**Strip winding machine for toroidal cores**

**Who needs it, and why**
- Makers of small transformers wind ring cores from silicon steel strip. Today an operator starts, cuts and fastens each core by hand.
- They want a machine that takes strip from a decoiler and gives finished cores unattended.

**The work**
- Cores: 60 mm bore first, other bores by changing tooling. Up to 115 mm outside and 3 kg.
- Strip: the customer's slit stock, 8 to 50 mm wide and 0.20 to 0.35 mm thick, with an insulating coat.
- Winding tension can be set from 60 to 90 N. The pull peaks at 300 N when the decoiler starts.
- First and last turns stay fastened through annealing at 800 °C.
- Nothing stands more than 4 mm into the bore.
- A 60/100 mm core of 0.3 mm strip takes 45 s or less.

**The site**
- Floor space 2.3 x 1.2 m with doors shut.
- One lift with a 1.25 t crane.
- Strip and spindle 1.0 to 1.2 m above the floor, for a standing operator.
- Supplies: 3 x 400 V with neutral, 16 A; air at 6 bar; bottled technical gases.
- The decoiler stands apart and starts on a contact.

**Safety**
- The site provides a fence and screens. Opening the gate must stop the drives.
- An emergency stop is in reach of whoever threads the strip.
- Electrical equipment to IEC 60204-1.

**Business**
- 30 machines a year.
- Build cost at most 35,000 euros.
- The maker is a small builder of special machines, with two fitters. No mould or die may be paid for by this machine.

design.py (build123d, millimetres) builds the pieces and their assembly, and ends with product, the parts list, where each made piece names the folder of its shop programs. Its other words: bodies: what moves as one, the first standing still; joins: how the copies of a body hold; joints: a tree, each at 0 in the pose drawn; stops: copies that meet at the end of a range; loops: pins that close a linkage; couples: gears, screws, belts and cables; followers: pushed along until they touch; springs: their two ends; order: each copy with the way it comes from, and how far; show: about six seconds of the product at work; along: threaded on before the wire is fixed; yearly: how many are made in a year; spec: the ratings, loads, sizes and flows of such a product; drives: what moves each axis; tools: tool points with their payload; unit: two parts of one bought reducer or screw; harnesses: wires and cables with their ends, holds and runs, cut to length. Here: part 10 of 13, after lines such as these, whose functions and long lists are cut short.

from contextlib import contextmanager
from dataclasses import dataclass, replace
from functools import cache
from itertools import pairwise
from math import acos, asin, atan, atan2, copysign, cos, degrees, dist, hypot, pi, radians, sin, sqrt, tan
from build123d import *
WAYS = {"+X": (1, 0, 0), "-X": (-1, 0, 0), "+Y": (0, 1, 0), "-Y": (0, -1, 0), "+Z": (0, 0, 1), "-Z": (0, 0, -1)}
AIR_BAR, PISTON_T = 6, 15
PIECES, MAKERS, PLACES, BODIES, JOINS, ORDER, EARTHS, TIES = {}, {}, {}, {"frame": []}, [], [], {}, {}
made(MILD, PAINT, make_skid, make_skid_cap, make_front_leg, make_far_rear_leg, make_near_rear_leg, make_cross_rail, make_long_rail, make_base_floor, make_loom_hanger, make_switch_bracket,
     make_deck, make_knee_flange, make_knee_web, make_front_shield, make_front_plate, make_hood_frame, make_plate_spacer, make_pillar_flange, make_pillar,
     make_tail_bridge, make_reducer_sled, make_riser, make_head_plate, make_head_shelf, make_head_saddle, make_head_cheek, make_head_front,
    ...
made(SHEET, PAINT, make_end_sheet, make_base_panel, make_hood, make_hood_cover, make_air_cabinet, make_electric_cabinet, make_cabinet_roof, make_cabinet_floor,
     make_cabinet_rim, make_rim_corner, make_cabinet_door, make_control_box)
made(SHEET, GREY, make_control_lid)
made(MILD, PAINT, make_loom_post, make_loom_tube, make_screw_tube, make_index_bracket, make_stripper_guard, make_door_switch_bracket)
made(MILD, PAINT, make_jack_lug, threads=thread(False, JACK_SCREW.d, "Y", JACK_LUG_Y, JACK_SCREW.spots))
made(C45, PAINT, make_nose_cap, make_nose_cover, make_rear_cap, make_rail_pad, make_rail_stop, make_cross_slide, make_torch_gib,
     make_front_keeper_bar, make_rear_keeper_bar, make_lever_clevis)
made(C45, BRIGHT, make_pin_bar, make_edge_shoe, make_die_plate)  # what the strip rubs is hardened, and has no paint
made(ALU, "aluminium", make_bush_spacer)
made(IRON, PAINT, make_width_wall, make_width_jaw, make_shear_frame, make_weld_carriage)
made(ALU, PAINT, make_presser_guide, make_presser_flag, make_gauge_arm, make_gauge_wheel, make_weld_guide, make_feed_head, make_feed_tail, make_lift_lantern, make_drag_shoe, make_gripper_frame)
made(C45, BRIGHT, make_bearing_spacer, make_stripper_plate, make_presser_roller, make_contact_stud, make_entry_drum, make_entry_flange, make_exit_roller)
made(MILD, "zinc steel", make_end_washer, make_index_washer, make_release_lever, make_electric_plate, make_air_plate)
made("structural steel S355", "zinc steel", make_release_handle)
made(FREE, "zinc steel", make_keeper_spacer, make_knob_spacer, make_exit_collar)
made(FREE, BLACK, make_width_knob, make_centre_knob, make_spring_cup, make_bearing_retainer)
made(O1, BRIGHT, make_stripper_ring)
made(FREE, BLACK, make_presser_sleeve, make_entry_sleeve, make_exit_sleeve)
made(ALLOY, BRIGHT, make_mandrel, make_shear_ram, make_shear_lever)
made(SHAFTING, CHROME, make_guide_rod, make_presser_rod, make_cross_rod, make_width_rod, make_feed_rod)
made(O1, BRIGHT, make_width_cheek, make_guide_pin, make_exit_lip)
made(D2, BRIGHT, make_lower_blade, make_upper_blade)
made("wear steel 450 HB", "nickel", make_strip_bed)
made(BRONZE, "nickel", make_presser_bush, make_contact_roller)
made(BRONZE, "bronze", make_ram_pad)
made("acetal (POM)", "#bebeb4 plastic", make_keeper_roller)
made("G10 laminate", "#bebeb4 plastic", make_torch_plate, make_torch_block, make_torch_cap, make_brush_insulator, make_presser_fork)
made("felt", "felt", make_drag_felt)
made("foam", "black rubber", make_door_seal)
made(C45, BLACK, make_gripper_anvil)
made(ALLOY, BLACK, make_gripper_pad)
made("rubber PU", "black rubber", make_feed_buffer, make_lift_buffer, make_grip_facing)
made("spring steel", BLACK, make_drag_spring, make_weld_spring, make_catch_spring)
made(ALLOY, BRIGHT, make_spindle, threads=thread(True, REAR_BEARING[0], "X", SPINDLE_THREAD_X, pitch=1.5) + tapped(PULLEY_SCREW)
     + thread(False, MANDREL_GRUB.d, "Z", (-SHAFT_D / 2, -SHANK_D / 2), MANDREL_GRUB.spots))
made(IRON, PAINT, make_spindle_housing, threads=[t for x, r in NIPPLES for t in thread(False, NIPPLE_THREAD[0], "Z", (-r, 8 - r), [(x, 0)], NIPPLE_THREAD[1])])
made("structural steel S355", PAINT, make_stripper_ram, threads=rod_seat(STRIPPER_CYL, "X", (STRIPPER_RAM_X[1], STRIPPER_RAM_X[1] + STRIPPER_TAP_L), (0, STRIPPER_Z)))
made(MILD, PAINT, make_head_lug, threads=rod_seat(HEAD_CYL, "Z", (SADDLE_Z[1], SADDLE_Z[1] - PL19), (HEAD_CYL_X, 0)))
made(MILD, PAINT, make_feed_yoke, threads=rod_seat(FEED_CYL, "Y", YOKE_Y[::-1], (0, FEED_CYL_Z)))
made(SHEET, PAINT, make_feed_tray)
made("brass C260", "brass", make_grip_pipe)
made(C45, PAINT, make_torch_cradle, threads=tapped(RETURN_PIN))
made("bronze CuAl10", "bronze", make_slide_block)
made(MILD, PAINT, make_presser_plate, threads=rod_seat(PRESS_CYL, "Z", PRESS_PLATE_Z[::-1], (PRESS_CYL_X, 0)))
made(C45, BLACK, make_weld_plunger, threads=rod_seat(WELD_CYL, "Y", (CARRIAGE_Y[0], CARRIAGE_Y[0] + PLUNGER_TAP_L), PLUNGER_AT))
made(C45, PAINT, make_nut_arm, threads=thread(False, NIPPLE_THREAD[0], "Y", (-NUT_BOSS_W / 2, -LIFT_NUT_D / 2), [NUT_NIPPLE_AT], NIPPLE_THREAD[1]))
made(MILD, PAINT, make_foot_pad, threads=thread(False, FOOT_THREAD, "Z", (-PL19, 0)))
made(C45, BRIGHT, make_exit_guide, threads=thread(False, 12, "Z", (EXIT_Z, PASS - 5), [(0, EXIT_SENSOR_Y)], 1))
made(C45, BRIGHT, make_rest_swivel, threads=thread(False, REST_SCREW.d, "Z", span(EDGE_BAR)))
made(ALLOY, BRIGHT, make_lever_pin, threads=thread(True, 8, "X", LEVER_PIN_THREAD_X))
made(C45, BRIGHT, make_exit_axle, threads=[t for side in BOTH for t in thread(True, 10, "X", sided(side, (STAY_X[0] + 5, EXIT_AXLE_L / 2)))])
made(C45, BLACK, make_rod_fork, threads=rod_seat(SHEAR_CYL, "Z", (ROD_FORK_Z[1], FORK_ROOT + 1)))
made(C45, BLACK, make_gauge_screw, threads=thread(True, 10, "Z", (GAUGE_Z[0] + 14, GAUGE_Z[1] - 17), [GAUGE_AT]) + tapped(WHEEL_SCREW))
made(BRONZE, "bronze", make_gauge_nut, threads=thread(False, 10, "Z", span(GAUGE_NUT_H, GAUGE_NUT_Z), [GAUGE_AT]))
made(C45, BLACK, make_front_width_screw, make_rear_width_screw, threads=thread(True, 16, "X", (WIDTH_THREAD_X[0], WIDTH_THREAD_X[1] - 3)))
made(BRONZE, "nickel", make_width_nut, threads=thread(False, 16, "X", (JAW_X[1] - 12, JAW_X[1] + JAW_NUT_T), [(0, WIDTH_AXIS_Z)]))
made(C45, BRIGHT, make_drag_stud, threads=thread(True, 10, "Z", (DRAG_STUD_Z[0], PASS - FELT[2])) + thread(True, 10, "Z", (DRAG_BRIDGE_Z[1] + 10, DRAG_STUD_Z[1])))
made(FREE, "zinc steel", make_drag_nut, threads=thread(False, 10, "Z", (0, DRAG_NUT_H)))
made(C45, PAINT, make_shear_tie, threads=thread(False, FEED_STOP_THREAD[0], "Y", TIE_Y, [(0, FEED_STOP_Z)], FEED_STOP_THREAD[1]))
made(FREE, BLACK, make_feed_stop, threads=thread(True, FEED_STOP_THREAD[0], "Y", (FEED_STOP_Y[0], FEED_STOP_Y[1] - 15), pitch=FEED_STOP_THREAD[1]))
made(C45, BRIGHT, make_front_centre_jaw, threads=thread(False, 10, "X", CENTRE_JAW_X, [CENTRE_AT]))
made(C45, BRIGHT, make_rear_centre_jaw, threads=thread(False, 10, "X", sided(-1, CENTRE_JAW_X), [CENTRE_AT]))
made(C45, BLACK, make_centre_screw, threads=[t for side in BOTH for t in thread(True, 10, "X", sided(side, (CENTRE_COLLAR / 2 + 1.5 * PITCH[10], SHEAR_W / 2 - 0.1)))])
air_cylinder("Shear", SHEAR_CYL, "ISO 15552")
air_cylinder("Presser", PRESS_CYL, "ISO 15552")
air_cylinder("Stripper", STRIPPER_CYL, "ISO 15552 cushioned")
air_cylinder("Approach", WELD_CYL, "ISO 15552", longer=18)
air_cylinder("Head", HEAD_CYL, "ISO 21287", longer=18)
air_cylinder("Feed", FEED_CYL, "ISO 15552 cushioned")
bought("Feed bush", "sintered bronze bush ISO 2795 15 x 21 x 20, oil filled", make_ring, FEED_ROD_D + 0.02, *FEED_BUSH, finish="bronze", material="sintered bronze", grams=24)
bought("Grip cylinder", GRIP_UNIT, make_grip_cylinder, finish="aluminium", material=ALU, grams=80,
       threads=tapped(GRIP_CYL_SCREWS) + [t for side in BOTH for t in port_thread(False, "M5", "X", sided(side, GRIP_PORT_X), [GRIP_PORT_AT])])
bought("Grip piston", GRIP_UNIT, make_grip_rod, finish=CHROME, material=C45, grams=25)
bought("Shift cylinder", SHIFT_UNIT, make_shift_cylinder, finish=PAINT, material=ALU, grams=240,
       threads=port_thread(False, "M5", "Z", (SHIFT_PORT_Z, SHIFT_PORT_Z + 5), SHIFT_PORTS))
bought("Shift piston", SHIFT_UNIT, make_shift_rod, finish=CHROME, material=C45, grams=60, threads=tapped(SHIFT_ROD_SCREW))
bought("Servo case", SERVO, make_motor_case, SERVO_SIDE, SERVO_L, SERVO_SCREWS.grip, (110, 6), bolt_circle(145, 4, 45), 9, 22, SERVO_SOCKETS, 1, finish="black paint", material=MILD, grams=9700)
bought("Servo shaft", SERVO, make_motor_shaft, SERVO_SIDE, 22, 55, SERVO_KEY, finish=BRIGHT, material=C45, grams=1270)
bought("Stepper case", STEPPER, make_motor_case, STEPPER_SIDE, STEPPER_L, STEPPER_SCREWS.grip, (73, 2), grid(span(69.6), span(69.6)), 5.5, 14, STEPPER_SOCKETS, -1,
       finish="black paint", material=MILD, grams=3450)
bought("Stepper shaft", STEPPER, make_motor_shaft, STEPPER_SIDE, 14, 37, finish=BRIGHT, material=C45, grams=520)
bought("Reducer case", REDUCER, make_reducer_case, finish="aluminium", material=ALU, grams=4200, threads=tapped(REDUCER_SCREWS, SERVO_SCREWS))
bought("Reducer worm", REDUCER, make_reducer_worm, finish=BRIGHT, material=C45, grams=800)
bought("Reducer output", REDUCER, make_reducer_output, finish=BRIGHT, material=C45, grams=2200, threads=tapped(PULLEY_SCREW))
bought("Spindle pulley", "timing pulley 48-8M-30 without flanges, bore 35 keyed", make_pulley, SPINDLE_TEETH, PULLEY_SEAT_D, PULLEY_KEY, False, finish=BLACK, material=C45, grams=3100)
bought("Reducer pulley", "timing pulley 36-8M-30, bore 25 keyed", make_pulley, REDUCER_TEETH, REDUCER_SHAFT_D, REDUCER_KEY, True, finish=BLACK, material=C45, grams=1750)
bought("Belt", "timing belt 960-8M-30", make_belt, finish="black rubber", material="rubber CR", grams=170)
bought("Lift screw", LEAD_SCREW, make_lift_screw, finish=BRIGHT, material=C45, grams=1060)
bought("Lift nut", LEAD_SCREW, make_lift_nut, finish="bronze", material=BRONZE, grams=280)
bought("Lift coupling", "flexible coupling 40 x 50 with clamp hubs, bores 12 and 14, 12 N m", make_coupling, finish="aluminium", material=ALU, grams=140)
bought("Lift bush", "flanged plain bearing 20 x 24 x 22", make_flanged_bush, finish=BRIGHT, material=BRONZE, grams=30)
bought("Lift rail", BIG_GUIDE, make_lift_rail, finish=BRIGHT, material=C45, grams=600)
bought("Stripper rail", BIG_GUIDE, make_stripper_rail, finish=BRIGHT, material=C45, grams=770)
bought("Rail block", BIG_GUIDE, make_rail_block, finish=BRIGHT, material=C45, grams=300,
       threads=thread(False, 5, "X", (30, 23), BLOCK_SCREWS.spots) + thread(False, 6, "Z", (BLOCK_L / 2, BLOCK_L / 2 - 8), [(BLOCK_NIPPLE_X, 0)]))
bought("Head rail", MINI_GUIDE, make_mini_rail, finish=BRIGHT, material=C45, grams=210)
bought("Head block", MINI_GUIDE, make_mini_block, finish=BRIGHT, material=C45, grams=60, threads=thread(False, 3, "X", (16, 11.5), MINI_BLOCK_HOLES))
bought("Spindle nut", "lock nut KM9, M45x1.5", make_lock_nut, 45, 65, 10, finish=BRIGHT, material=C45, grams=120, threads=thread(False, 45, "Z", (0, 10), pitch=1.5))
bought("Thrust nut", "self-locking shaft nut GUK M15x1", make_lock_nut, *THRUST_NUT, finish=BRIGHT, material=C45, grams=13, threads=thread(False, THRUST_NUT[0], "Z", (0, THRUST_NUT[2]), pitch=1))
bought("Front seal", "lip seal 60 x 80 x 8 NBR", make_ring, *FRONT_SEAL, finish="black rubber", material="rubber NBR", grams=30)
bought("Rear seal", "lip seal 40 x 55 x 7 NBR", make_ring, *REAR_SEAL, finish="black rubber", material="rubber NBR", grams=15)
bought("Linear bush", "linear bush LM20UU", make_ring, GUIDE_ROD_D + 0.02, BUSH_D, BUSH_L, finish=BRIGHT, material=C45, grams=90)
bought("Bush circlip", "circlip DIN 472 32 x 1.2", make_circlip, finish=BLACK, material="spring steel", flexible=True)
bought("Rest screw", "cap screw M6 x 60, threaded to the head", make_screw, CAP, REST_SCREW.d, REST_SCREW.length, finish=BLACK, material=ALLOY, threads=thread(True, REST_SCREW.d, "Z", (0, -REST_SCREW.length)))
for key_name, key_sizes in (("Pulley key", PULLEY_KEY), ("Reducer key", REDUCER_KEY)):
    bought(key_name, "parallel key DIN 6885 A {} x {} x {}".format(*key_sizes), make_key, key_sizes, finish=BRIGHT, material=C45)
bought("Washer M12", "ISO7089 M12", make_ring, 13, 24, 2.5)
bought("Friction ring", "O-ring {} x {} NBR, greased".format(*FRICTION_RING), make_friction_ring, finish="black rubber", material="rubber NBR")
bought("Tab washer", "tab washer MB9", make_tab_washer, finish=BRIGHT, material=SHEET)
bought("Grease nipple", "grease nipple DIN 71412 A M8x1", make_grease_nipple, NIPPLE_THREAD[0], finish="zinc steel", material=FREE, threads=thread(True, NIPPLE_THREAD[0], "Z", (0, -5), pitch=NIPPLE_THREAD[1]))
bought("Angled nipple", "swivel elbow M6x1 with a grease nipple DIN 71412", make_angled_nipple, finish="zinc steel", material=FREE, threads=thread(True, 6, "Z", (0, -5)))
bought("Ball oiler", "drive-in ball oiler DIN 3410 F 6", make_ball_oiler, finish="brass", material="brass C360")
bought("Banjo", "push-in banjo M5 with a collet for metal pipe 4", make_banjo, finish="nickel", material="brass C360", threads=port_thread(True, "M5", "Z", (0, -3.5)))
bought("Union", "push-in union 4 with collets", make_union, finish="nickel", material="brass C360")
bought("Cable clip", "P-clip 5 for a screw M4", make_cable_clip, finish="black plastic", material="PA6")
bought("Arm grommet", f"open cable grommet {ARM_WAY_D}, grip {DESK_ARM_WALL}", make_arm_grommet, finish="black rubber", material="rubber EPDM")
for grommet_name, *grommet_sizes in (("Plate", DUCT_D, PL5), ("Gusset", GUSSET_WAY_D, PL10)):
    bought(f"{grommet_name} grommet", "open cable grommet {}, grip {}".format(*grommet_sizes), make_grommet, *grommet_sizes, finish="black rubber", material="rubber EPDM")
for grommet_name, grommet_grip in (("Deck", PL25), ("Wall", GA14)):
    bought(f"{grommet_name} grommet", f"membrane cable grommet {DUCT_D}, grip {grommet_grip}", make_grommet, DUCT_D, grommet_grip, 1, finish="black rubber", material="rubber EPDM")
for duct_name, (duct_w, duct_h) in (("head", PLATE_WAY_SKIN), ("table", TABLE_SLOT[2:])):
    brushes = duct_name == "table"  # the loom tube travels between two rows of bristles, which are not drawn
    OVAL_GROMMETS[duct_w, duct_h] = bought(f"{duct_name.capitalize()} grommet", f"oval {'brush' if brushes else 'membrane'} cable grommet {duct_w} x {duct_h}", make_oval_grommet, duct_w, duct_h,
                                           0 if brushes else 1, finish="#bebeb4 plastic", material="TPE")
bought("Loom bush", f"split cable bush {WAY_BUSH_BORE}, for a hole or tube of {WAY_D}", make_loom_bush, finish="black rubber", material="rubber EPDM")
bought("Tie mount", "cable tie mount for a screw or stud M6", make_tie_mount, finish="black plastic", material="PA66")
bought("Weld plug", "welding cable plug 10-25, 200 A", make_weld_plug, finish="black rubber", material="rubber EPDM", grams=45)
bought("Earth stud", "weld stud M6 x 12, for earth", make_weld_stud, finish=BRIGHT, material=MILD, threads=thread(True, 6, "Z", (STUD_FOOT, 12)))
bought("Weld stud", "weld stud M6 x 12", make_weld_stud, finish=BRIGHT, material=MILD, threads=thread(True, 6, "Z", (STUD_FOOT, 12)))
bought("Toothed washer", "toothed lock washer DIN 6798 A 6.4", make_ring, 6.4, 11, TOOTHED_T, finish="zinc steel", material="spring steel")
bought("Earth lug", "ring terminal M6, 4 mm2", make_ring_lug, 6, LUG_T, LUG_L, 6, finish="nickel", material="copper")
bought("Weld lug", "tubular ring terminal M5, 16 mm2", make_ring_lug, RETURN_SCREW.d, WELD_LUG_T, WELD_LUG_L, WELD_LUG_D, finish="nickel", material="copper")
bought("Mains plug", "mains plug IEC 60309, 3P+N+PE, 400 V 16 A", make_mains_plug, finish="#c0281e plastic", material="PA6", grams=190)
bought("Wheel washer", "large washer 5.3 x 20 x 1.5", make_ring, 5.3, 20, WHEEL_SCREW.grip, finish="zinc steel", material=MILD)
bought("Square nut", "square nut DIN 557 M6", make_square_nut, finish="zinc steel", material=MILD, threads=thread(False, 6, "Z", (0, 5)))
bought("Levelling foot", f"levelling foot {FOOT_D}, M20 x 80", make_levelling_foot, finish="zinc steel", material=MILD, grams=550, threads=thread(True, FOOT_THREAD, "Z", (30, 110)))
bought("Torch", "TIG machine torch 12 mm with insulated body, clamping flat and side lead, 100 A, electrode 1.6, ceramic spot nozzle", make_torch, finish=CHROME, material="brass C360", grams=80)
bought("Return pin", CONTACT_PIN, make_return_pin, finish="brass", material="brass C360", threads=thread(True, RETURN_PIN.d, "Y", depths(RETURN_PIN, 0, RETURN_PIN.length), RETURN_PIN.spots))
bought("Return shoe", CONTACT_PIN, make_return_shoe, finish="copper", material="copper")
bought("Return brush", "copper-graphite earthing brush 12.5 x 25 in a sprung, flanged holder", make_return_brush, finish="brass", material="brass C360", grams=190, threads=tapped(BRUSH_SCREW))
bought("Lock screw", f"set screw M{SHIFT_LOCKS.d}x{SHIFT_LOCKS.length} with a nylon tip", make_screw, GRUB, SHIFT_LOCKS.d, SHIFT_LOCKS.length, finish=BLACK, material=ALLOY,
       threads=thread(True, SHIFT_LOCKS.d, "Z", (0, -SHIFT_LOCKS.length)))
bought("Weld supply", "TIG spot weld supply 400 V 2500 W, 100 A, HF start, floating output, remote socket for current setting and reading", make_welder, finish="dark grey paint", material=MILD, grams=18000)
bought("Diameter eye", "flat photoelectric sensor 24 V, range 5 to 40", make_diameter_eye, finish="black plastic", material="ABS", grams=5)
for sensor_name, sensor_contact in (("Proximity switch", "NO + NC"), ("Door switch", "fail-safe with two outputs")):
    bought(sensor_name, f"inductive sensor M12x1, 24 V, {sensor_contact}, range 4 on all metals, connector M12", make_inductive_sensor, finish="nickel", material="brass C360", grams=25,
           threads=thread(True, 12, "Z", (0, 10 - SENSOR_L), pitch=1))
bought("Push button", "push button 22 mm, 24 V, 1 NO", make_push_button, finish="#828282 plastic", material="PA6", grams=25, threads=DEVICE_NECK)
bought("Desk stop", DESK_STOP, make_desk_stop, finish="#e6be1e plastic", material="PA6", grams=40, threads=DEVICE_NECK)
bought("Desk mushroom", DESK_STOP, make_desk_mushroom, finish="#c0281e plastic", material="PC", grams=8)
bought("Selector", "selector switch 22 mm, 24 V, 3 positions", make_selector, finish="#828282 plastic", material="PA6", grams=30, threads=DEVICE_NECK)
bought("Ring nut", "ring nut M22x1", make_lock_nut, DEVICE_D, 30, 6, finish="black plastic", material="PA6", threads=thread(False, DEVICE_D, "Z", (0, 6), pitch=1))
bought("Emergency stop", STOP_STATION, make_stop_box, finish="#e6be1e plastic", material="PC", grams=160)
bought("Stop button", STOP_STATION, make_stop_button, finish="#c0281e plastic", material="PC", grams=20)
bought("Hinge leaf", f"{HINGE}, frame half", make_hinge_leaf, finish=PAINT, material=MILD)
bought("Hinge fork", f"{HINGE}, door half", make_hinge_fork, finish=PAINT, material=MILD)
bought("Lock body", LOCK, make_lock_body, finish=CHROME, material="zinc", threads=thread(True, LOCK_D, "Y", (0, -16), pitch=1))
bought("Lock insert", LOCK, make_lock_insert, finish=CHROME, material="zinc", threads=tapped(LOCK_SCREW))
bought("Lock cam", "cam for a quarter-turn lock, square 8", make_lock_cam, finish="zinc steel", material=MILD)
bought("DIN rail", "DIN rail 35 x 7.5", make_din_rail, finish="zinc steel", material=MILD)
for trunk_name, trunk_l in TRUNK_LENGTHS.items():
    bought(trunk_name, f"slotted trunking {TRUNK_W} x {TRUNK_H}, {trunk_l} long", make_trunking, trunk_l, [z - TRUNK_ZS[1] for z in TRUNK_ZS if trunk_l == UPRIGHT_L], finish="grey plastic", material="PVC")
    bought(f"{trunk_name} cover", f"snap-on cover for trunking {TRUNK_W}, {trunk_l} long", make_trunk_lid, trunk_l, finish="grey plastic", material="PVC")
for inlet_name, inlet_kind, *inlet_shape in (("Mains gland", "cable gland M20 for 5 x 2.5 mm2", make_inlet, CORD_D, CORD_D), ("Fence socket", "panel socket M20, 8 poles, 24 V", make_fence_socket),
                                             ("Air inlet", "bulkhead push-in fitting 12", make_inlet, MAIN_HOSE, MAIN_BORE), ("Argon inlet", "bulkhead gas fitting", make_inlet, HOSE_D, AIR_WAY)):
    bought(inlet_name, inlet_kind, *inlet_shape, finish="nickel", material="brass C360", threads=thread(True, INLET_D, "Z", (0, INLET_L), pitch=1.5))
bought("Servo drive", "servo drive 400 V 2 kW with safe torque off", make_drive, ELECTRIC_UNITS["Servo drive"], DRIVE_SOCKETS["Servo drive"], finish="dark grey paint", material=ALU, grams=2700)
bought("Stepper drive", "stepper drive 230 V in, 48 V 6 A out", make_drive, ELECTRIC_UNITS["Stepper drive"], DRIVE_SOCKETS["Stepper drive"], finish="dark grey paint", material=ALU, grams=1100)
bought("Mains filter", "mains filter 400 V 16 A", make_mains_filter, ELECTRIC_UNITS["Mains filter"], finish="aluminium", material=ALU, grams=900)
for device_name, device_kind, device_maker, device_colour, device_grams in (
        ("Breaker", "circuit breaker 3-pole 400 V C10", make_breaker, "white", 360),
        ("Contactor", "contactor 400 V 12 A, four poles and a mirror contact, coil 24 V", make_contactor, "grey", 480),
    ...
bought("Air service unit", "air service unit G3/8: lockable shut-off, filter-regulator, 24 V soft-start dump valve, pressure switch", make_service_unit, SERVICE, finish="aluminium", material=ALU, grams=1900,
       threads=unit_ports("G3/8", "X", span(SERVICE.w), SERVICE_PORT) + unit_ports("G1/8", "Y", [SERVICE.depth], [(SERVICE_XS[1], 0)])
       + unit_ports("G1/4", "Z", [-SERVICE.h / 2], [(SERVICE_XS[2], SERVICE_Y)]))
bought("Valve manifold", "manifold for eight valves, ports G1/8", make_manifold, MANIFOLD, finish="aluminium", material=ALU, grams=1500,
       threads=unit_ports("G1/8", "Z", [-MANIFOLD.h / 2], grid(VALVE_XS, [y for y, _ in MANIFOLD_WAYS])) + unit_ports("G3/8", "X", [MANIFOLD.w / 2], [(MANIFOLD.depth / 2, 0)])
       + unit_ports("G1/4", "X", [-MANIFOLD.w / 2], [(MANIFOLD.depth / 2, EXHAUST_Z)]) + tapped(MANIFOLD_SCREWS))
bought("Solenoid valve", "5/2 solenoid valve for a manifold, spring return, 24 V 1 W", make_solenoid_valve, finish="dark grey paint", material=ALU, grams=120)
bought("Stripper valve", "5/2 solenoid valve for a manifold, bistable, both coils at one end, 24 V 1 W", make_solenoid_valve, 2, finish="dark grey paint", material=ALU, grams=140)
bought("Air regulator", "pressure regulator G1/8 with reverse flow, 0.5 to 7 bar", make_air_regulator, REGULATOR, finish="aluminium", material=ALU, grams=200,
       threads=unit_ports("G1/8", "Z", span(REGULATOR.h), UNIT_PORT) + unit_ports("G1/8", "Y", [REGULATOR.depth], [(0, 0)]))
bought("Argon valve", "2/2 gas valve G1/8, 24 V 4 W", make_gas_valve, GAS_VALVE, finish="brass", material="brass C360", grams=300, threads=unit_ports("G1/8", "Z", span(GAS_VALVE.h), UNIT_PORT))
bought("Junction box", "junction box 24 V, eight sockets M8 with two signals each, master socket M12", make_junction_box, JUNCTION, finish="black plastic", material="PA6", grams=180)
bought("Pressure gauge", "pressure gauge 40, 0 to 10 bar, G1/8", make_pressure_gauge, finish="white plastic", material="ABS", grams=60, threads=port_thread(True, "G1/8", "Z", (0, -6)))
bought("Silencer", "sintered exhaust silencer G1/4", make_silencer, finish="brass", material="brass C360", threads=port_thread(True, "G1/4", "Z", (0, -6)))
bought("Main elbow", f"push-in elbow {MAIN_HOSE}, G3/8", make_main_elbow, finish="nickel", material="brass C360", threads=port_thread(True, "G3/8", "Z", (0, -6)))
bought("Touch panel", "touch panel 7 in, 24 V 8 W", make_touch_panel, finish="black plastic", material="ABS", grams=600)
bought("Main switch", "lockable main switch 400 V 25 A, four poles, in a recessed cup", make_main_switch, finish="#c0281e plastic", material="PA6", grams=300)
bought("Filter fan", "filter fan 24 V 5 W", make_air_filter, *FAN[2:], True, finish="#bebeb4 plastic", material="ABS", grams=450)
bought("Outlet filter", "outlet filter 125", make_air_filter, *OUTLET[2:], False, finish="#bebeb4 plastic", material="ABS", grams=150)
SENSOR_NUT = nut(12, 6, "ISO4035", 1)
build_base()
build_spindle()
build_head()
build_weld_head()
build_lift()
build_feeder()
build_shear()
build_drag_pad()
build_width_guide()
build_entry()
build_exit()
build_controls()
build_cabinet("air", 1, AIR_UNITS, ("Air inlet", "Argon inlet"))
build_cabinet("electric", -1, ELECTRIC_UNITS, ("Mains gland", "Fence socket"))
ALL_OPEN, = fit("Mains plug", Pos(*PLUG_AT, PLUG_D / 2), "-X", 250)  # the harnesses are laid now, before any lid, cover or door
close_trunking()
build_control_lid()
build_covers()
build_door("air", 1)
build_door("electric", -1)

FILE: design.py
@cache
def shape(name):
    make, *sizes = MAKERS[name]
    return make(*sizes)


if __name__ == "__main__":
    assembly = Compound(children=[
        *[spot * shape("Skid") for spot in PLACES["Skid"]],  # Skid
        *[spot * shape("Long rail") for spot in PLACES["Long rail"]],  # Long rail
        *[spot * shape("Skid cap") for spot in PLACES["Skid cap"]],  # Skid cap
        *[spot * shape("Foot pad") for spot in PLACES["Foot pad"]],  # Foot pad
        *[spot * shape("Base floor") for spot in PLACES["Base floor"]],  # Base floor
        *[spot * shape("Earth stud") for spot in PLACES["Earth stud"]],  # Earth stud
        *[spot * shape("Earth lug") for spot in PLACES["Earth lug"]],  # Earth lug
        *[spot * shape("Toothed washer") for spot in PLACES["Toothed washer"]],  # Toothed washer
        *[spot * shape("Nut M6") for spot in PLACES["Nut M6"]],  # Nut M6
        *[spot * shape("Near rear leg") for spot in PLACES["Near rear leg"]],  # Near rear leg
        *[spot * shape("Far rear leg") for spot in PLACES["Far rear leg"]],  # Far rear leg
        *[spot * shape("Front leg") for spot in PLACES["Front leg"]],  # Front leg
        *[spot * shape("End sheet") for spot in PLACES["End sheet"]],  # End sheet
        *[spot * shape("Cross rail") for spot in PLACES["Cross rail"]],  # Cross rail
        *[spot * shape("Deck") for spot in PLACES["Deck"]],  # Deck
        *[spot * shape("Loom hanger") for spot in PLACES["Loom hanger"]],  # Loom hanger
        *[spot * shape("Loom post") for spot in PLACES["Loom post"]],  # Loom post
        *[spot * shape("Jack lug") for spot in PLACES["Jack lug"]],  # Jack lug
        *[spot * shape("Knee flange") for spot in PLACES["Knee flange"]],  # Knee flange
        *[spot * shape("Knee web") for spot in PLACES["Knee web"]],  # Knee web
        *[spot * shape("Front shield") for spot in PLACES["Front shield"]],  # Front shield
        *[spot * shape("Table grommet") for spot in PLACES["Table grommet"]],  # Table grommet
        *[spot * shape("Head grommet") for spot in PLACES["Head grommet"]],  # Head grommet
        *[spot * shape("Deck grommet") for spot in PLACES["Deck grommet"]],  # Deck grommet
        *[spot * shape("Wall grommet") for spot in PLACES["Wall grommet"]],  # Wall grommet
        *[spot * shape("Weld stud") for spot in PLACES["Weld stud"]],  # Weld stud
        *[spot * shape("Tie mount") for spot in PLACES["Tie mount"]],  # Tie mount
        *[spot * shape("Loom bush") for spot in PLACES["Loom bush"]],  # Loom bush
        *[spot * shape("Button screw M6x10") for spot in PLACES["Button screw M6x10"]],  # Button screw M6x10
        *[spot * shape("Levelling foot") for spot in PLACES["Levelling foot"]],  # Levelling foot
        *[spot * shape("Nut M20") for spot in PLACES["Nut M20"]],  # Nut M20
        *[spot * shape("Hardened pin 10x50") for spot in PLACES["Hardened pin 10x50"]],  # Hardened pin 10x50
        *[spot * shape("Front plate") for spot in PLACES["Front plate"]],  # Front plate
        *[spot * shape("Cap screw M16x55") for spot in PLACES["Cap screw M16x55"]],  # Cap screw M16x55
        *[spot * shape("Cap screw M12x45") for spot in PLACES["Cap screw M12x45"]],  # Cap screw M12x45
        *[spot * shape("Weld supply") for spot in PLACES["Weld supply"]],  # Weld supply
        *[spot * shape("Weld plug") for spot in PLACES["Weld plug"]],  # Weld plug
        *[spot * shape("Spindle housing") for spot in PLACES["Spindle housing"]],  # Spindle housing
        *[spot * shape("Bearing 30210 inner") for spot in PLACES["Bearing 30210 inner"]],  # Bearing 30210 inner
        *[spot * shape("Bearing 30210 outer") for spot in PLACES["Bearing 30210 outer"]],  # Bearing 30210 outer
        *[spot * shape("Spindle") for spot in PLACES["Spindle"]],  # Spindle
        *[spot * shape("Bearing spacer") for spot in PLACES["Bearing spacer"]],  # Bearing spacer
        *[spot * shape("Bearing 30209 inner") for spot in PLACES["Bearing 30209 inner"]],  # Bearing 30209 inner
        *[spot * shape("Bearing 30209 outer") for spot in PLACES["Bearing 30209 outer"]],  # Bearing 30209 outer
        *[spot * shape("Tab washer") for spot in PLACES["Tab washer"]],  # Tab washer
        *[spot * shape("Spindle nut") for spot in PLACES["Spindle nut"]],  # Spindle nut
        *[spot * shape("Cap screw M10x45") for spot in PLACES["Cap screw M10x45"]],  # Cap screw M10x45
        *[spot * shape("Grease nipple") for spot in PLACES["Grease nipple"]],  # Grease nipple
        *[spot * shape("Nose cap") for spot in PLACES["Nose cap"]],  # Nose cap
        *[spot * shape("Front seal") for spot in PLACES["Front seal"]],  # Front seal
        *[spot * shape("Nose cover") for spot in PLACES["Nose cover"]],  # Nose cover
        *[spot * shape("Cap screw M8x55") for spot in PLACES["Cap screw M8x55"]],  # Cap screw M8x55
        *[spot * shape("Brush insulator") for spot in PLACES["Brush insulator"]],  # Brush insulator
        *[spot * shape("Cap screw M4x20") for spot in PLACES["Cap screw M4x20"]],  # Cap screw M4x20
        *[spot * shape("Return brush") for spot in PLACES["Return brush"]],  # Return brush
        *[spot * shape("Cap screw M4x12") for spot in PLACES["Cap screw M4x12"]],  # Cap screw M4x12
        *[spot * shape("Weld lug") for spot in PLACES["Weld lug"]],  # Weld lug
        *[spot * shape("Cap screw M5x12") for spot in PLACES["Cap screw M5x12"]],  # Cap screw M5x12
        *[spot * shape("Pillar flange") for spot in PLACES["Pillar flange"]],  # Pillar flange
        *[spot * shape("Pillar") for spot in PLACES["Pillar"]],  # Pillar
        *[spot * shape("Cap screw M8x30") for spot in PLACES["Cap screw M8x30"]],  # Cap screw M8x30
        *[spot * shape("Tail bridge") for spot in PLACES["Tail bridge"]],  # Tail bridge
        *[spot * shape("Rear cap") for spot in PLACES["Rear cap"]],  # Rear cap
        *[spot * shape("Rear seal") for spot in PLACES["Rear seal"]],  # Rear seal
        *[spot * shape("Cap screw M6x35") for spot in PLACES["Cap screw M6x35"]],  # Cap screw M6x35
        *[spot * shape("Mandrel") for spot in PLACES["Mandrel"]],  # Mandrel
        *[spot * shape("Hardened pin 6x32") for spot in PLACES["Hardened pin 6x32"]],  # Hardened pin 6x32
        *[spot * shape("Dowel 4x24") for spot in PLACES["Dowel 4x24"]],  # Dowel 4x24
        *[spot * shape("Catch spring") for spot in PLACES["Catch spring"]],  # Catch spring
        *[spot * shape("Set screw M5x8") for spot in PLACES["Set screw M5x8"]],  # Set screw M5x8
        *[spot * shape("Set screw M12x12") for spot in PLACES["Set screw M12x12"]],  # Set screw M12x12
        *[spot * shape("Reducer case") for spot in PLACES["Reducer case"]],  # Reducer case
        *[spot * shape("Reducer worm") for spot in PLACES["Reducer worm"]],  # Reducer worm
        *[spot * shape("Reducer output") for spot in PLACES["Reducer output"]],  # Reducer output
        *[spot * shape("Reducer sled") for spot in PLACES["Reducer sled"]],  # Reducer sled
        *[spot * shape("Flush screw M8x35") for spot in PLACES["Flush screw M8x35"]],  # Flush screw M8x35
        *[spot * shape("Servo case") for spot in PLACES["Servo case"]],  # Servo case
        *[spot * shape("Servo shaft") for spot in PLACES["Servo shaft"]],  # Servo shaft
        *[spot * shape("Cap screw M8x25") for spot in PLACES["Cap screw M8x25"]],  # Cap screw M8x25
        *[spot * shape("Washer M12") for spot in PLACES["Washer M12"]],  # Washer M12
        *[spot * shape("Rest screw") for spot in PLACES["Rest screw"]],  # Rest screw
        *[spot * shape("Rail block") for spot in PLACES["Rail block"]],  # Rail block
        *[spot * shape("Angled nipple") for spot in PLACES["Angled nipple"]],  # Angled nipple
        *[spot * shape("Cap screw M5x20") for spot in PLACES["Cap screw M5x20"]],  # Cap screw M5x20
        *[spot * shape("Stripper cylinder") for spot in PLACES["Stripper cylinder"]],  # Stripper cylinder
        *[spot * shape("Stripper piston") for spot in PLACES["Stripper piston"]],  # Stripper piston
        *[spot * shape("Straight throttle G1/2") for spot in PLACES["Straight throttle G1/2"]],  # Straight throttle G1/2
        *[spot * shape("Thin nut M20x1.5") for spot in PLACES["Thin nut M20x1.5"]],  # Thin nut M20x1.5
        *[spot * shape("Stripper ram") for spot in PLACES["Stripper ram"]],  # Stripper ram
        *[spot * shape("Stripper rail") for spot in PLACES["Stripper rail"]],  # Stripper rail
        *[spot * shape("Stripper guard") for spot in PLACES["Stripper guard"]],  # Stripper guard
        *[spot * shape("Stripper ring") for spot in PLACES["Stripper ring"]],  # Stripper ring
        *[spot * shape("Stripper plate") for spot in PLACES["Stripper plate"]],  # Stripper plate
        *[spot * shape("Cap screw M8x20") for spot in PLACES["Cap screw M8x20"]],  # Cap screw M8x20
        *[spot * shape("Pulley key") for spot in PLACES["Pulley key"]],  # Pulley key
        *[spot * shape("Spindle pulley") for spot in PLACES["Spindle pulley"]],  # Spindle pulley
        *[spot * shape("Index washer") for spot in PLACES["Index washer"]],  # Index washer
        *[spot * shape("Cap screw M10x25") for spot in PLACES["Cap screw M10x25"]],  # Cap screw M10x25
        *[spot * shape("Reducer key") for spot in PLACES["Reducer key"]],  # Reducer key
        *[spot * shape("Reducer pulley") for spot in PLACES["Reducer pulley"]],  # Reducer pulley
        *[spot * shape("End washer") for spot in PLACES["End washer"]],  # End washer
        *[spot * shape("Belt") for spot in PLACES["Belt"]],  # Belt
        *[spot * shape("Index bracket") for spot in PLACES["Index bracket"]],  # Index bracket
        *[spot * shape("Proximity switch") for spot in PLACES["Proximity switch"]],  # Proximity switch
        *[spot * shape("Thin nut M12x1") for spot in PLACES["Thin nut M12x1"]],  # Thin nut M12x1
        *[spot * shape("Riser") for spot in PLACES["Riser"]],  # Riser
        *[spot * shape("Cap screw M16x140") for spot in PLACES["Cap screw M16x140"]],  # Cap screw M16x140
        *[spot * shape("Head plate") for spot in PLACES["Head plate"]],  # Head plate
        *[spot * shape("Head rail") for spot in PLACES["Head rail"]],  # Head rail
        *[spot * shape("Cap screw M3x10") for spot in PLACES["Cap screw M3x10"]],  # Cap screw M3x10
        *[spot * shape("Head block") for spot in PLACES["Head block"]],  # Head block
        *[spot * shape("Gauge foot") for spot in PLACES["Gauge foot"]],  # Gauge foot
        *[spot * shape("Gauge cheek") for spot in PLACES["Gauge cheek"]],  # Gauge cheek
        *[spot * shape("Flush screw M6x20") for spot in PLACES["Flush screw M6x20"]],  # Flush screw M6x20
        *[spot * shape("Gauge column") for spot in PLACES["Gauge column"]],  # Gauge column
        *[spot * shape("Gauge nut") for spot in PLACES["Gauge nut"]],  # Gauge nut
        *[spot * shape("Gauge screw") for spot in PLACES["Gauge screw"]],  # Gauge screw
        *[spot * shape("Friction ring") for spot in PLACES["Friction ring"]],  # Friction ring
        *[spot * shape("Gauge wheel") for spot in PLACES["Gauge wheel"]],  # Gauge wheel
        *[spot * shape("Set screw M4x10") for spot in PLACES["Set screw M4x10"]],  # Set screw M4x10
        *[spot * shape("Wheel washer") for spot in PLACES["Wheel washer"]],  # Wheel washer
        *[spot * shape("Gauge arm") for spot in PLACES["Gauge arm"]],  # Gauge arm
        *[spot * shape("Diameter eye") for spot in PLACES["Diameter eye"]],  # Diameter eye
        *[spot * shape("Flush screw M3x6") for spot in PLACES["Flush screw M3x6"]],  # Flush screw M3x6
        *[spot * shape("Head saddle") for spot in PLACES["Head saddle"]],  # Head saddle
        *[spot * shape("Head lug") for spot in PLACES["Head lug"]],  # Head lug
        *[spot * shape("Head cheek") for spot in PLACES["Head cheek"]],  # Head cheek
        *[spot * shape("Head front") for spot in PLACES["Head front"]],  # Head front
        *[spot * shape("Head shelf") for spot in PLACES["Head shelf"]],  # Head shelf
        *[spot * shape("Head cylinder") for spot in PLACES["Head cylinder"]],  # Head cylinder
        *[spot * shape("Head piston") for spot in PLACES["Head piston"]],  # Head piston
        *[spot * shape("Check elbow G1/8") for spot in PLACES["Check elbow G1/8"]],  # Check elbow G1/8
        *[spot * shape("Branch elbow G1/8") for spot in PLACES["Branch elbow G1/8"]],  # Branch elbow G1/8
        *[spot * shape("Thin nut M12x1.25") for spot in PLACES["Thin nut M12x1.25"]],  # Thin nut M12x1.25
        *[spot * shape("Presser guide") for spot in PLACES["Presser guide"]],  # Presser guide
        *[spot * shape("Presser bush") for spot in PLACES["Presser bush"]],  # Presser bush
        *[spot * shape("Presser angle") for spot in PLACES["Presser angle"]],  # Presser angle
        *[spot * shape("Presser cylinder") for spot in PLACES["Presser cylinder"]],  # Presser cylinder
        *[spot * shape("Presser piston") for spot in PLACES["Presser piston"]],  # Presser piston
        *[spot * shape("Cap screw M6x20") for spot in PLACES["Cap screw M6x20"]],  # Cap screw M6x20
        *[spot * shape("Check elbow G1/4") for spot in PLACES["Check elbow G1/4"]],  # Check elbow G1/4
        *[spot * shape("Branch elbow G1/4") for spot in PLACES["Branch elbow G1/4"]],  # Branch elbow G1/4
        *[spot * shape("Presser plate") for spot in PLACES["Presser plate"]],  # Presser plate
        *[spot * shape("Presser rod") for spot in PLACES["Presser rod"]],  # Presser rod
        *[spot * shape("Presser flag") for spot in PLACES["Presser flag"]],  # Presser flag
        *[spot * shape("Presser fork") for spot in PLACES["Presser fork"]],  # Presser fork
        *[spot * shape("Presser roller") for spot in PLACES["Presser roller"]],  # Presser roller
        *[spot * shape("Presser sleeve") for spot in PLACES["Presser sleeve"]],  # Presser sleeve
        *[spot * shape("Bearing 6000 inner") for spot in PLACES["Bearing 6000 inner"]],  # Bearing 6000 inner
        *[spot * shape("Bearing 6000 outer") for spot in PLACES["Bearing 6000 outer"]],  # Bearing 6000 outer
        *[spot * shape("Ring spacer 10") for spot in PLACES["Ring spacer 10"]],  # Ring spacer 10
        *[spot * shape("Weld foot") for spot in PLACES["Weld foot"]],  # Weld foot
        *[spot * shape("Weld bracket") for spot in PLACES["Weld bracket"]],  # Weld bracket
        *[spot * shape("Weld rib") for spot in PLACES["Weld rib"]],  # Weld rib
        *[spot * shape("Weld hanger") for spot in PLACES["Weld hanger"]],  # Weld hanger
        *[spot * shape("Weld guide") for spot in PLACES["Weld guide"]],  # Weld guide
        *[spot * shape("Bush spacer") for spot in PLACES["Bush spacer"]],  # Bush spacer
        *[spot * shape("Linear bush") for spot in PLACES["Linear bush"]],  # Linear bush
        *[spot * shape("Bush circlip") for spot in PLACES["Bush circlip"]],  # Bush circlip
        *[spot * shape("Approach cylinder") for spot in PLACES["Approach cylinder"]],  # Approach cylinder
        *[spot * shape("Approach piston") for spot in PLACES["Approach piston"]],  # Approach piston
        *[spot * shape("Straight throttle G1/8") for spot in PLACES["Straight throttle G1/8"]],  # Straight throttle G1/8
        *[spot * shape("Thin nut M10x1.25") for spot in PLACES["Thin nut M10x1.25"]],  # Thin nut M10x1.25
        *[spot * shape("Weld carriage") for spot in PLACES["Weld carriage"]],  # Weld carriage
        *[spot * shape("Shift cylinder") for spot in PLACES["Shift cylinder"]],  # Shift cylinder
        *[spot * shape("Shift piston") for spot in PLACES["Shift piston"]],  # Shift piston
        *[spot * shape("Cap screw M4x45") for spot in PLACES["Cap screw M4x45"]],  # Cap screw M4x45
        *[spot * shape("Straight throttle M5") for spot in PLACES["Straight throttle M5"]],  # Straight throttle M5
        *[spot * shape("Guide rod") for spot in PLACES["Guide rod"]],  # Guide rod
        *[spot * shape("Weld plunger") for spot in PLACES["Weld plunger"]],  # Weld plunger
        *[spot * shape("Weld spring") for spot in PLACES["Weld spring"]],  # Weld spring
        *[spot * shape("Spring cup") for spot in PLACES["Spring cup"]],  # Spring cup
        *[spot * shape("Cross slide") for spot in PLACES["Cross slide"]],  # Cross slide
        *[spot * shape("Cross rod") for spot in PLACES["Cross rod"]],  # Cross rod
        *[spot * shape("Shift lug") for spot in PLACES["Shift lug"]],  # Shift lug
        *[spot * shape("Cap screw M5x30") for spot in PLACES["Cap screw M5x30"]],  # Cap screw M5x30
        *[spot * shape("Flush screw M5x16") for spot in PLACES["Flush screw M5x16"]],  # Flush screw M5x16
        *[spot * shape("Set screw M6x16") for spot in PLACES["Set screw M6x16"]],  # Set screw M6x16
        *[spot * shape("Lock screw") for spot in PLACES["Lock screw"]],  # Lock screw
        *[spot * shape("Torch cradle") for spot in PLACES["Torch cradle"]],  # Torch cradle
        *[spot * shape("Contact roller") for spot in PLACES["Contact roller"]],  # Contact roller
        *[spot * shape("Contact stud") for spot in PLACES["Contact stud"]],  # Contact stud

        *[spot * shape("Return pin") for spot in PLACES["Return pin"]],  # Return pin
        *[spot * shape("Return shoe") for spot in PLACES["Return shoe"]],  # Return shoe
        *[spot * shape("Torch block") for spot in PLACES["Torch block"]],  # Torch block
        *[spot * shape("Dowel 10x70") for spot in PLACES["Dowel 10x70"]],  # Dowel 10x70
        *[spot * shape("Torch plate") for spot in PLACES["Torch plate"]],  # Torch plate
        *[spot * shape("Torch gib") for spot in PLACES["Torch gib"]],  # Torch gib
        *[spot * shape("Torch") for spot in PLACES["Torch"]],  # Torch
        *[spot * shape("Torch cap") for spot in PLACES["Torch cap"]],  # Torch cap
        *[spot * shape("Screw tube") for spot in PLACES["Screw tube"]],  # Screw tube
        *[spot * shape("Lift buffer") for spot in PLACES["Lift buffer"]],  # Lift buffer
        *[spot * shape("Rail pad") for spot in PLACES["Rail pad"]],  # Rail pad
        *[spot * shape("Lift rail") for spot in PLACES["Lift rail"]],  # Lift rail
        *[spot * shape("Lift slide") for spot in PLACES["Lift slide"]],  # Lift slide
        *[spot * shape("Lift lantern") for spot in PLACES["Lift lantern"]],  # Lift lantern
        *[spot * shape("Bearing 3202 inner") for spot in PLACES["Bearing 3202 inner"]],  # Bearing 3202 inner
        *[spot * shape("Bearing 3202 outer") for spot in PLACES["Bearing 3202 outer"]],  # Bearing 3202 outer
        *[spot * shape("Bearing retainer") for spot in PLACES["Bearing retainer"]],  # Bearing retainer
        *[spot * shape("Cap screw M8x80") for spot in PLACES["Cap screw M8x80"]],  # Cap screw M8x80
        *[spot * shape("Lift screw") for spot in PLACES["Lift screw"]],  # Lift screw
        *[spot * shape("Thrust nut") for spot in PLACES["Thrust nut"]],  # Thrust nut
        *[spot * shape("Lift coupling") for spot in PLACES["Lift coupling"]],  # Lift coupling
        *[spot * shape("Stepper shaft") for spot in PLACES["Stepper shaft"]],  # Stepper shaft
        *[spot * shape("Stepper case") for spot in PLACES["Stepper case"]],  # Stepper case
        *[spot * shape("Nut arm") for spot in PLACES["Nut arm"]],  # Nut arm
        *[spot * shape("Lift nut") for spot in PLACES["Lift nut"]],  # Lift nut
        *[spot * shape("Rail stop") for spot in PLACES["Rail stop"]],  # Rail stop
        *[spot * shape("Lift top bar") for spot in PLACES["Lift top bar"]],  # Lift top bar
        *[spot * shape("Switch bracket") for spot in PLACES["Switch bracket"]],  # Switch bracket
        *[spot * shape("Lift bush") for spot in PLACES["Lift bush"]],  # Lift bush
        *[spot * shape("Feed table") for spot in PLACES["Feed table"]],  # Feed table
        *[spot * shape("Table apron") for spot in PLACES["Table apron"]],  # Table apron
        *[spot * shape("Table gusset") for spot in PLACES["Table gusset"]],  # Table gusset
        *[spot * shape("Tip gusset") for spot in PLACES["Tip gusset"]],  # Tip gusset
        *[spot * shape("Loom tube") for spot in PLACES["Loom tube"]],  # Loom tube
        *[spot * shape("Gusset grommet") for spot in PLACES["Gusset grommet"]],  # Gusset grommet
        *[spot * shape("Pin bar") for spot in PLACES["Pin bar"]],  # Pin bar
        *[spot * shape("Square nut") for spot in PLACES["Square nut"]],  # Square nut
        *[spot * shape("Guide pin") for spot in PLACES["Guide pin"]],  # Guide pin
        *[spot * shape("Feed head") for spot in PLACES["Feed head"]],  # Feed head
        *[spot * shape("Feed bush") for spot in PLACES["Feed bush"]],  # Feed bush
        *[spot * shape("Feed cylinder") for spot in PLACES["Feed cylinder"]],  # Feed cylinder
        *[spot * shape("Feed piston") for spot in PLACES["Feed piston"]],  # Feed piston
        *[spot * shape("Feed yoke") for spot in PLACES["Feed yoke"]],  # Feed yoke
        *[spot * shape("Feed tray") for spot in PLACES["Feed tray"]],  # Feed tray
        *[spot * shape("Feed rod") for spot in PLACES["Feed rod"]],  # Feed rod
        *[spot * shape("Feed tail") for spot in PLACES["Feed tail"]],  # Feed tail
        *[spot * shape("Strip bed") for spot in PLACES["Strip bed"]],  # Strip bed
        *[spot * shape("Front keeper bar") for spot in PLACES["Front keeper bar"]],  # Front keeper bar
        *[spot * shape("Rear keeper bar") for spot in PLACES["Rear keeper bar"]],  # Rear keeper bar
        *[spot * shape("Gripper frame") for spot in PLACES["Gripper frame"]],  # Gripper frame
        *[spot * shape("Gripper anvil") for spot in PLACES["Gripper anvil"]],  # Gripper anvil
        *[spot * shape("Grip facing") for spot in PLACES["Grip facing"]],  # Grip facing
        *[spot * shape("Grip cylinder") for spot in PLACES["Grip cylinder"]],  # Grip cylinder
        *[spot * shape("Grip piston") for spot in PLACES["Grip piston"]],  # Grip piston
        *[spot * shape("Banjo") for spot in PLACES["Banjo"]],  # Banjo
        *[spot * shape("Gripper pad") for spot in PLACES["Gripper pad"]],  # Gripper pad
        *[spot * shape("Grip pipe") for spot in PLACES["Grip pipe"]],  # Grip pipe
        *[spot * shape("Union") for spot in PLACES["Union"]],  # Union
        *[spot * shape("Shear base") for spot in PLACES["Shear base"]],  # Shear base
        *[spot * shape("Shear frame") for spot in PLACES["Shear frame"]],  # Shear frame
        *[spot * shape("Ball oiler") for spot in PLACES["Ball oiler"]],  # Ball oiler
        *[spot * shape("Lever clevis") for spot in PLACES["Lever clevis"]],  # Lever clevis
        *[spot * shape("Ram pad") for spot in PLACES["Ram pad"]],  # Ram pad
        *[spot * shape("Shear ram") for spot in PLACES["Shear ram"]],  # Shear ram
        *[spot * shape("Upper blade") for spot in PLACES["Upper blade"]],  # Upper blade
        *[spot * shape("Shear lever") for spot in PLACES["Shear lever"]],  # Shear lever
        *[spot * shape("Slide block") for spot in PLACES["Slide block"]],  # Slide block
        *[spot * shape("Lever pin") for spot in PLACES["Lever pin"]],  # Lever pin
        *[spot * shape("Nut M8") for spot in PLACES["Nut M8"]],  # Nut M8
        *[spot * shape("Die plate") for spot in PLACES["Die plate"]],  # Die plate
        *[spot * shape("Lower blade") for spot in PLACES["Lower blade"]],  # Lower blade
        *[spot * shape("Shear crown") for spot in PLACES["Shear crown"]],  # Shear crown
        *[spot * shape("Shear cylinder") for spot in PLACES["Shear cylinder"]],  # Shear cylinder
        *[spot * shape("Shear piston") for spot in PLACES["Shear piston"]],  # Shear piston
        *[spot * shape("Check elbow G3/8") for spot in PLACES["Check elbow G3/8"]],  # Check elbow G3/8
        *[spot * shape("Branch elbow G3/8") for spot in PLACES["Branch elbow G3/8"]],  # Branch elbow G3/8
        *[spot * shape("Rod fork") for spot in PLACES["Rod fork"]],  # Rod fork
        *[spot * shape("Hardened pin 10x32") for spot in PLACES["Hardened pin 10x32"]],  # Hardened pin 10x32
        *[spot * shape("Rear shear side") for spot in PLACES["Rear shear side"]],  # Rear shear side
        *[spot * shape("Centre screw") for spot in PLACES["Centre screw"]],  # Centre screw
        *[spot * shape("Front centre jaw") for spot in PLACES["Front centre jaw"]],  # Front centre jaw
        *[spot * shape("Rear centre jaw") for spot in PLACES["Rear centre jaw"]],  # Rear centre jaw
        *[spot * shape("Front shear side") for spot in PLACES["Front shear side"]],  # Front shear side
        *[spot * shape("Shear tie") for spot in PLACES["Shear tie"]],  # Shear tie
        *[spot * shape("Feed stop") for spot in PLACES["Feed stop"]],  # Feed stop
        *[spot * shape("Feed buffer") for spot in PLACES["Feed buffer"]],  # Feed buffer
        *[spot * shape("Centre knob") for spot in PLACES["Centre knob"]],  # Centre knob
        *[spot * shape("Cap screw M10x120") for spot in PLACES["Cap screw M10x120"]],  # Cap screw M10x120
        *[spot * shape("Drag base") for spot in PLACES["Drag base"]],  # Drag base
        *[spot * shape("Drag felt") for spot in PLACES["Drag felt"]],  # Drag felt
        *[spot * shape("Drag stud") for spot in PLACES["Drag stud"]],  # Drag stud
        *[spot * shape("Release handle") for spot in PLACES["Release handle"]],  # Release handle
        *[spot * shape("Release lever") for spot in PLACES["Release lever"]],  # Release lever
        *[spot * shape("Drag bridge") for spot in PLACES["Drag bridge"]],  # Drag bridge
        *[spot * shape("Drag shoe") for spot in PLACES["Drag shoe"]],  # Drag shoe
        *[spot * shape("Drag spring") for spot in PLACES["Drag spring"]],  # Drag spring
        *[spot * shape("Drag nut") for spot in PLACES["Drag nut"]],  # Drag nut
        *[spot * shape("Width base") for spot in PLACES["Width base"]],  # Width base
        *[spot * shape("Width rod") for spot in PLACES["Width rod"]],  # Width rod
        *[spot * shape("Width jaw") for spot in PLACES["Width jaw"]],  # Width jaw
        *[spot * shape("Width cheek") for spot in PLACES["Width cheek"]],  # Width cheek
        *[spot * shape("Width nut") for spot in PLACES["Width nut"]],  # Width nut
        *[spot * shape("Front width screw") for spot in PLACES["Front width screw"]],  # Front width screw
        *[spot * shape("Width wall") for spot in PLACES["Width wall"]],  # Width wall
        *[spot * shape("Width knob") for spot in PLACES["Width knob"]],  # Width knob
        *[spot * shape("Rear width screw") for spot in PLACES["Rear width screw"]],  # Rear width screw
        *[spot * shape("Knob spacer") for spot in PLACES["Knob spacer"]],  # Knob spacer
        *[spot * shape("Entry plate") for spot in PLACES["Entry plate"]],  # Entry plate
        *[spot * shape("Entry cheek") for spot in PLACES["Entry cheek"]],  # Entry cheek
        *[spot * shape("Entry drum") for spot in PLACES["Entry drum"]],  # Entry drum
        *[spot * shape("Entry sleeve") for spot in PLACES["Entry sleeve"]],  # Entry sleeve
        *[spot * shape("Bearing 608 inner") for spot in PLACES["Bearing 608 inner"]],  # Bearing 608 inner
        *[spot * shape("Bearing 608 outer") for spot in PLACES["Bearing 608 outer"]],  # Bearing 608 outer
        *[spot * shape("Ring spacer 8") for spot in PLACES["Ring spacer 8"]],  # Ring spacer 8
        *[spot * shape("Entry flange") for spot in PLACES["Entry flange"]],  # Entry flange
        *[spot * shape("Set screw M3x8") for spot in PLACES["Set screw M3x8"]],  # Set screw M3x8
        *[spot * shape("Dowel 8x80") for spot in PLACES["Dowel 8x80"]],  # Dowel 8x80
        *[spot * shape("Keeper roller") for spot in PLACES["Keeper roller"]],  # Keeper roller
        *[spot * shape("Keeper spacer") for spot in PLACES["Keeper spacer"]],  # Keeper spacer
        *[spot * shape("Keeper arm") for spot in PLACES["Keeper arm"]],  # Keeper arm
        *[spot * shape("Exit guide") for spot in PLACES["Exit guide"]],  # Exit guide
        *[spot * shape("Exit post") for spot in PLACES["Exit post"]],  # Exit post
        *[spot * shape("Exit foot") for spot in PLACES["Exit foot"]],  # Exit foot
        *[spot * shape("Cable clip") for spot in PLACES["Cable clip"]],  # Cable clip
        *[spot * shape("Exit lip") for spot in PLACES["Exit lip"]],  # Exit lip
        *[spot * shape("Dowel 4x85") for spot in PLACES["Dowel 4x85"]],  # Dowel 4x85
        *[spot * shape("Rear exit cheek") for spot in PLACES["Rear exit cheek"]],  # Rear exit cheek
        *[spot * shape("Front exit cheek") for spot in PLACES["Front exit cheek"]],  # Front exit cheek
        *[spot * shape("Exit roller") for spot in PLACES["Exit roller"]],  # Exit roller
        *[spot * shape("Exit sleeve") for spot in PLACES["Exit sleeve"]],  # Exit sleeve
        *[spot * shape("Bearing 6800 inner") for spot in PLACES["Bearing 6800 inner"]],  # Bearing 6800 inner
        *[spot * shape("Bearing 6800 outer") for spot in PLACES["Bearing 6800 outer"]],  # Bearing 6800 outer
        *[spot * shape("Exit axle") for spot in PLACES["Exit axle"]],  # Exit axle
        *[spot * shape("Exit collar") for spot in PLACES["Exit collar"]],  # Exit collar
        *[spot * shape("Nut M10") for spot in PLACES["Nut M10"]],  # Nut M10
        *[spot * shape("Rest post") for spot in PLACES["Rest post"]],  # Rest post
        *[spot * shape("Edge post") for spot in PLACES["Edge post"]],  # Edge post
        *[spot * shape("Edge arm") for spot in PLACES["Edge arm"]],  # Edge arm
        *[spot * shape("Edge rider") for spot in PLACES["Edge rider"]],  # Edge rider
        *[spot * shape("Rest swivel") for spot in PLACES["Rest swivel"]],  # Rest swivel
        *[spot * shape("Edge shoe") for spot in PLACES["Edge shoe"]],  # Edge shoe
        *[spot * shape("Dowel 8x60") for spot in PLACES["Dowel 8x60"]],  # Dowel 8x60
        *[spot * shape("Emergency stop") for spot in PLACES["Emergency stop"]],  # Emergency stop
        *[spot * shape("Stop button") for spot in PLACES["Stop button"]],  # Stop button
        *[spot * shape("Desk flange") for spot in PLACES["Desk flange"]],  # Desk flange
        *[spot * shape("Desk arm") for spot in PLACES["Desk arm"]],  # Desk arm
        *[spot * shape("Desk pad") for spot in PLACES["Desk pad"]],  # Desk pad
        *[spot * shape("Control box") for spot in PLACES["Control box"]],  # Control box
        *[spot * shape("Arm grommet") for spot in PLACES["Arm grommet"]],  # Arm grommet
        *[spot * shape("Air cabinet") for spot in PLACES["Air cabinet"]],  # Air cabinet
        *[spot * shape("Plate spacer") for spot in PLACES["Plate spacer"]],  # Plate spacer
        *[spot * shape("Cabinet roof") for spot in PLACES["Cabinet roof"]],  # Cabinet roof
        *[spot * shape("Cabinet floor") for spot in PLACES["Cabinet floor"]],  # Cabinet floor
        *[spot * shape("Cabinet rim") for spot in PLACES["Cabinet rim"]],  # Cabinet rim
        *[spot * shape("Rim corner") for spot in PLACES["Rim corner"]],  # Rim corner
        *[spot * shape("Hinge leaf") for spot in PLACES["Hinge leaf"]],  # Hinge leaf
        *[spot * shape("Air inlet") for spot in PLACES["Air inlet"]],  # Air inlet
        *[spot * shape("Argon inlet") for spot in PLACES["Argon inlet"]],  # Argon inlet
        *[spot * shape("Air plate") for spot in PLACES["Air plate"]],  # Air plate
        *[spot * shape("Plate grommet") for spot in PLACES["Plate grommet"]],  # Plate grommet
        *[spot * shape("Air service unit") for spot in PLACES["Air service unit"]],  # Air service unit
        *[spot * shape("Button screw M5x8") for spot in PLACES["Button screw M5x8"]],  # Button screw M5x8
        *[spot * shape("Valve manifold") for spot in PLACES["Valve manifold"]],  # Valve manifold
        *[spot * shape("Air regulator") for spot in PLACES["Air regulator"]],  # Air regulator
        *[spot * shape("Argon valve") for spot in PLACES["Argon valve"]],  # Argon valve
        *[spot * shape("Junction box") for spot in PLACES["Junction box"]],  # Junction box
        *[spot * shape("Push-in 4 G1/8") for spot in PLACES["Push-in 4 G1/8"]],  # Push-in 4 G1/8
        *[spot * shape("Push-in 6 G1/8") for spot in PLACES["Push-in 6 G1/8"]],  # Push-in 6 G1/8
        *[spot * shape("Main elbow") for spot in PLACES["Main elbow"]],  # Main elbow
        *[spot * shape("Silencer") for spot in PLACES["Silencer"]],  # Silencer
        *[spot * shape("Pressure gauge") for spot in PLACES["Pressure gauge"]],  # Pressure gauge
        *[spot * shape("Solenoid valve") for spot in PLACES["Solenoid valve"]],  # Solenoid valve
        *[spot * shape("Stripper valve") for spot in PLACES["Stripper valve"]],  # Stripper valve
        *[spot * shape("Cap screw M3x40") for spot in PLACES["Cap screw M3x40"]],  # Cap screw M3x40
        *[spot * shape("Electric cabinet") for spot in PLACES["Electric cabinet"]],  # Electric cabinet
        *[spot * shape("Mains gland") for spot in PLACES["Mains gland"]],  # Mains gland
        *[spot * shape("Fence socket") for spot in PLACES["Fence socket"]],  # Fence socket
        *[spot * shape("Electric plate") for spot in PLACES["Electric plate"]],  # Electric plate
        *[spot * shape("Servo drive") for spot in PLACES["Servo drive"]],  # Servo drive
        *[spot * shape("Stepper drive") for spot in PLACES["Stepper drive"]],  # Stepper drive
        *[spot * shape("Mains filter") for spot in PLACES["Mains filter"]],  # Mains filter
        *[spot * shape("DIN rail") for spot in PLACES["DIN rail"]],  # DIN rail
        *[spot * shape("Breaker") for spot in PLACES["Breaker"]],  # Breaker
        *[spot * shape("Contactor") for spot in PLACES["Contactor"]],  # Contactor
        *[spot * shape("Controller") for spot in PLACES["Controller"]],  # Controller
        *[spot * shape("Safety relay") for spot in PLACES["Safety relay"]],  # Safety relay
        *[spot * shape("Power supply") for spot in PLACES["Power supply"]],  # Power supply
        *[spot * shape("Terminal row") for spot in PLACES["Terminal row"]],  # Terminal row
        *[spot * shape("Earth terminals") for spot in PLACES["Earth terminals"]],  # Earth terminals
        *[spot * shape("Trunking") for spot in PLACES["Trunking"]],  # Trunking
        *[spot * shape("Upright trunking") for spot in PLACES["Upright trunking"]],  # Upright trunking
        *[spot * shape("Door switch bracket") for spot in PLACES["Door switch bracket"]],  # Door switch bracket
        *[spot * shape("Door switch") for spot in PLACES["Door switch"]],  # Door switch
        *[spot * shape("Touch panel") for spot in PLACES["Touch panel"]],  # Touch panel
        *[spot * shape("Main switch") for spot in PLACES["Main switch"]],  # Main switch
        *[spot * shape("Filter fan") for spot in PLACES["Filter fan"]],  # Filter fan
        *[spot * shape("Outlet filter") for spot in PLACES["Outlet filter"]],  # Outlet filter
        *[spot * shape("Mains plug") for spot in PLACES["Mains plug"]],  # Mains plug
        *[spot * shape("Trunking cover") for spot in PLACES["Trunking cover"]],  # Trunking cover
        *[spot * shape("Upright trunking cover") for spot in PLACES["Upright trunking cover"]],  # Upright trunking cover
        *[spot * shape("Control lid") for spot in PLACES["Control lid"]],  # Control lid
        *[spot * shape("Lid post") for spot in PLACES["Lid post"]],  # Lid post
        *[spot * shape("Push button") for spot in PLACES["Push button"]],  # Push button
        *[spot * shape("Desk stop") for spot in PLACES["Desk stop"]],  # Desk stop
        *[spot * shape("Desk mushroom") for spot in PLACES["Desk mushroom"]],  # Desk mushroom
        *[spot * shape("Selector") for spot in PLACES["Selector"]],  # Selector
        *[spot * shape("Ring nut") for spot in PLACES["Ring nut"]],  # Ring nut
        *[spot * shape("Hood") for spot in PLACES["Hood"]],  # Hood
        *[spot * shape("Hood frame") for spot in PLACES["Hood frame"]],  # Hood frame
        *[spot * shape("Hood cover") for spot in PLACES["Hood cover"]],  # Hood cover
        *[spot * shape("Base panel") for spot in PLACES["Base panel"]],  # Base panel
        *[spot * shape("Cabinet door") for spot in PLACES["Cabinet door"]],  # Cabinet door
        *[spot * shape("Hinge fork") for spot in PLACES["Hinge fork"]],  # Hinge fork
        *[spot * shape("Door seal") for spot in PLACES["Door seal"]],  # Door seal
        *[spot * shape("Lock body") for spot in PLACES["Lock body"]],  # Lock body
        *[spot * shape("Lock insert") for spot in PLACES["Lock insert"]],  # Lock insert
        *[spot * shape("Lock cam") for spot in PLACES["Lock cam"]],  # Lock cam
    ])


# ---------------------------------------------------------------- joints and drives
def at(datum, x=0, y=0, z=0):
    return list((datum * Pos(x, y, z)).position)


def joint(kind, name, on, moves, where, way, travel=None, **more):
    return {"name": name, "type": kind, "on": on, "moves": moves, "at": where, "axis": WAYS.get(way, way), **({"range": travel} if travel else {}), **more}


def stops(name, *ends):
    return [{"joint": name, "at": value, "between": [a, b]} for value, a, b in ends]


def stroke_stops(name, unit, travel):
    return stops(name, *[(value, f"{unit} piston-1", f"{unit} cylinder-1") for value in travel])


def air_drive(name, unit, push_area, pull_area, speed):
    """Rated by the weaker stroke, less a tenth for the seals."""
    return {"joint": name, "by": [f"{unit} cylinder-1", f"{unit} piston-1"], "rated": round(0.09 * AIR_BAR * pull_area), "peak": round(0.1 * AIR_BAR * push_area), "speed": speed, "brake": False}


def areas(bore, rod, count=1):
    return count * pi * bore**2 / 4, count * pi * (bore**2 - rod**2) / 4
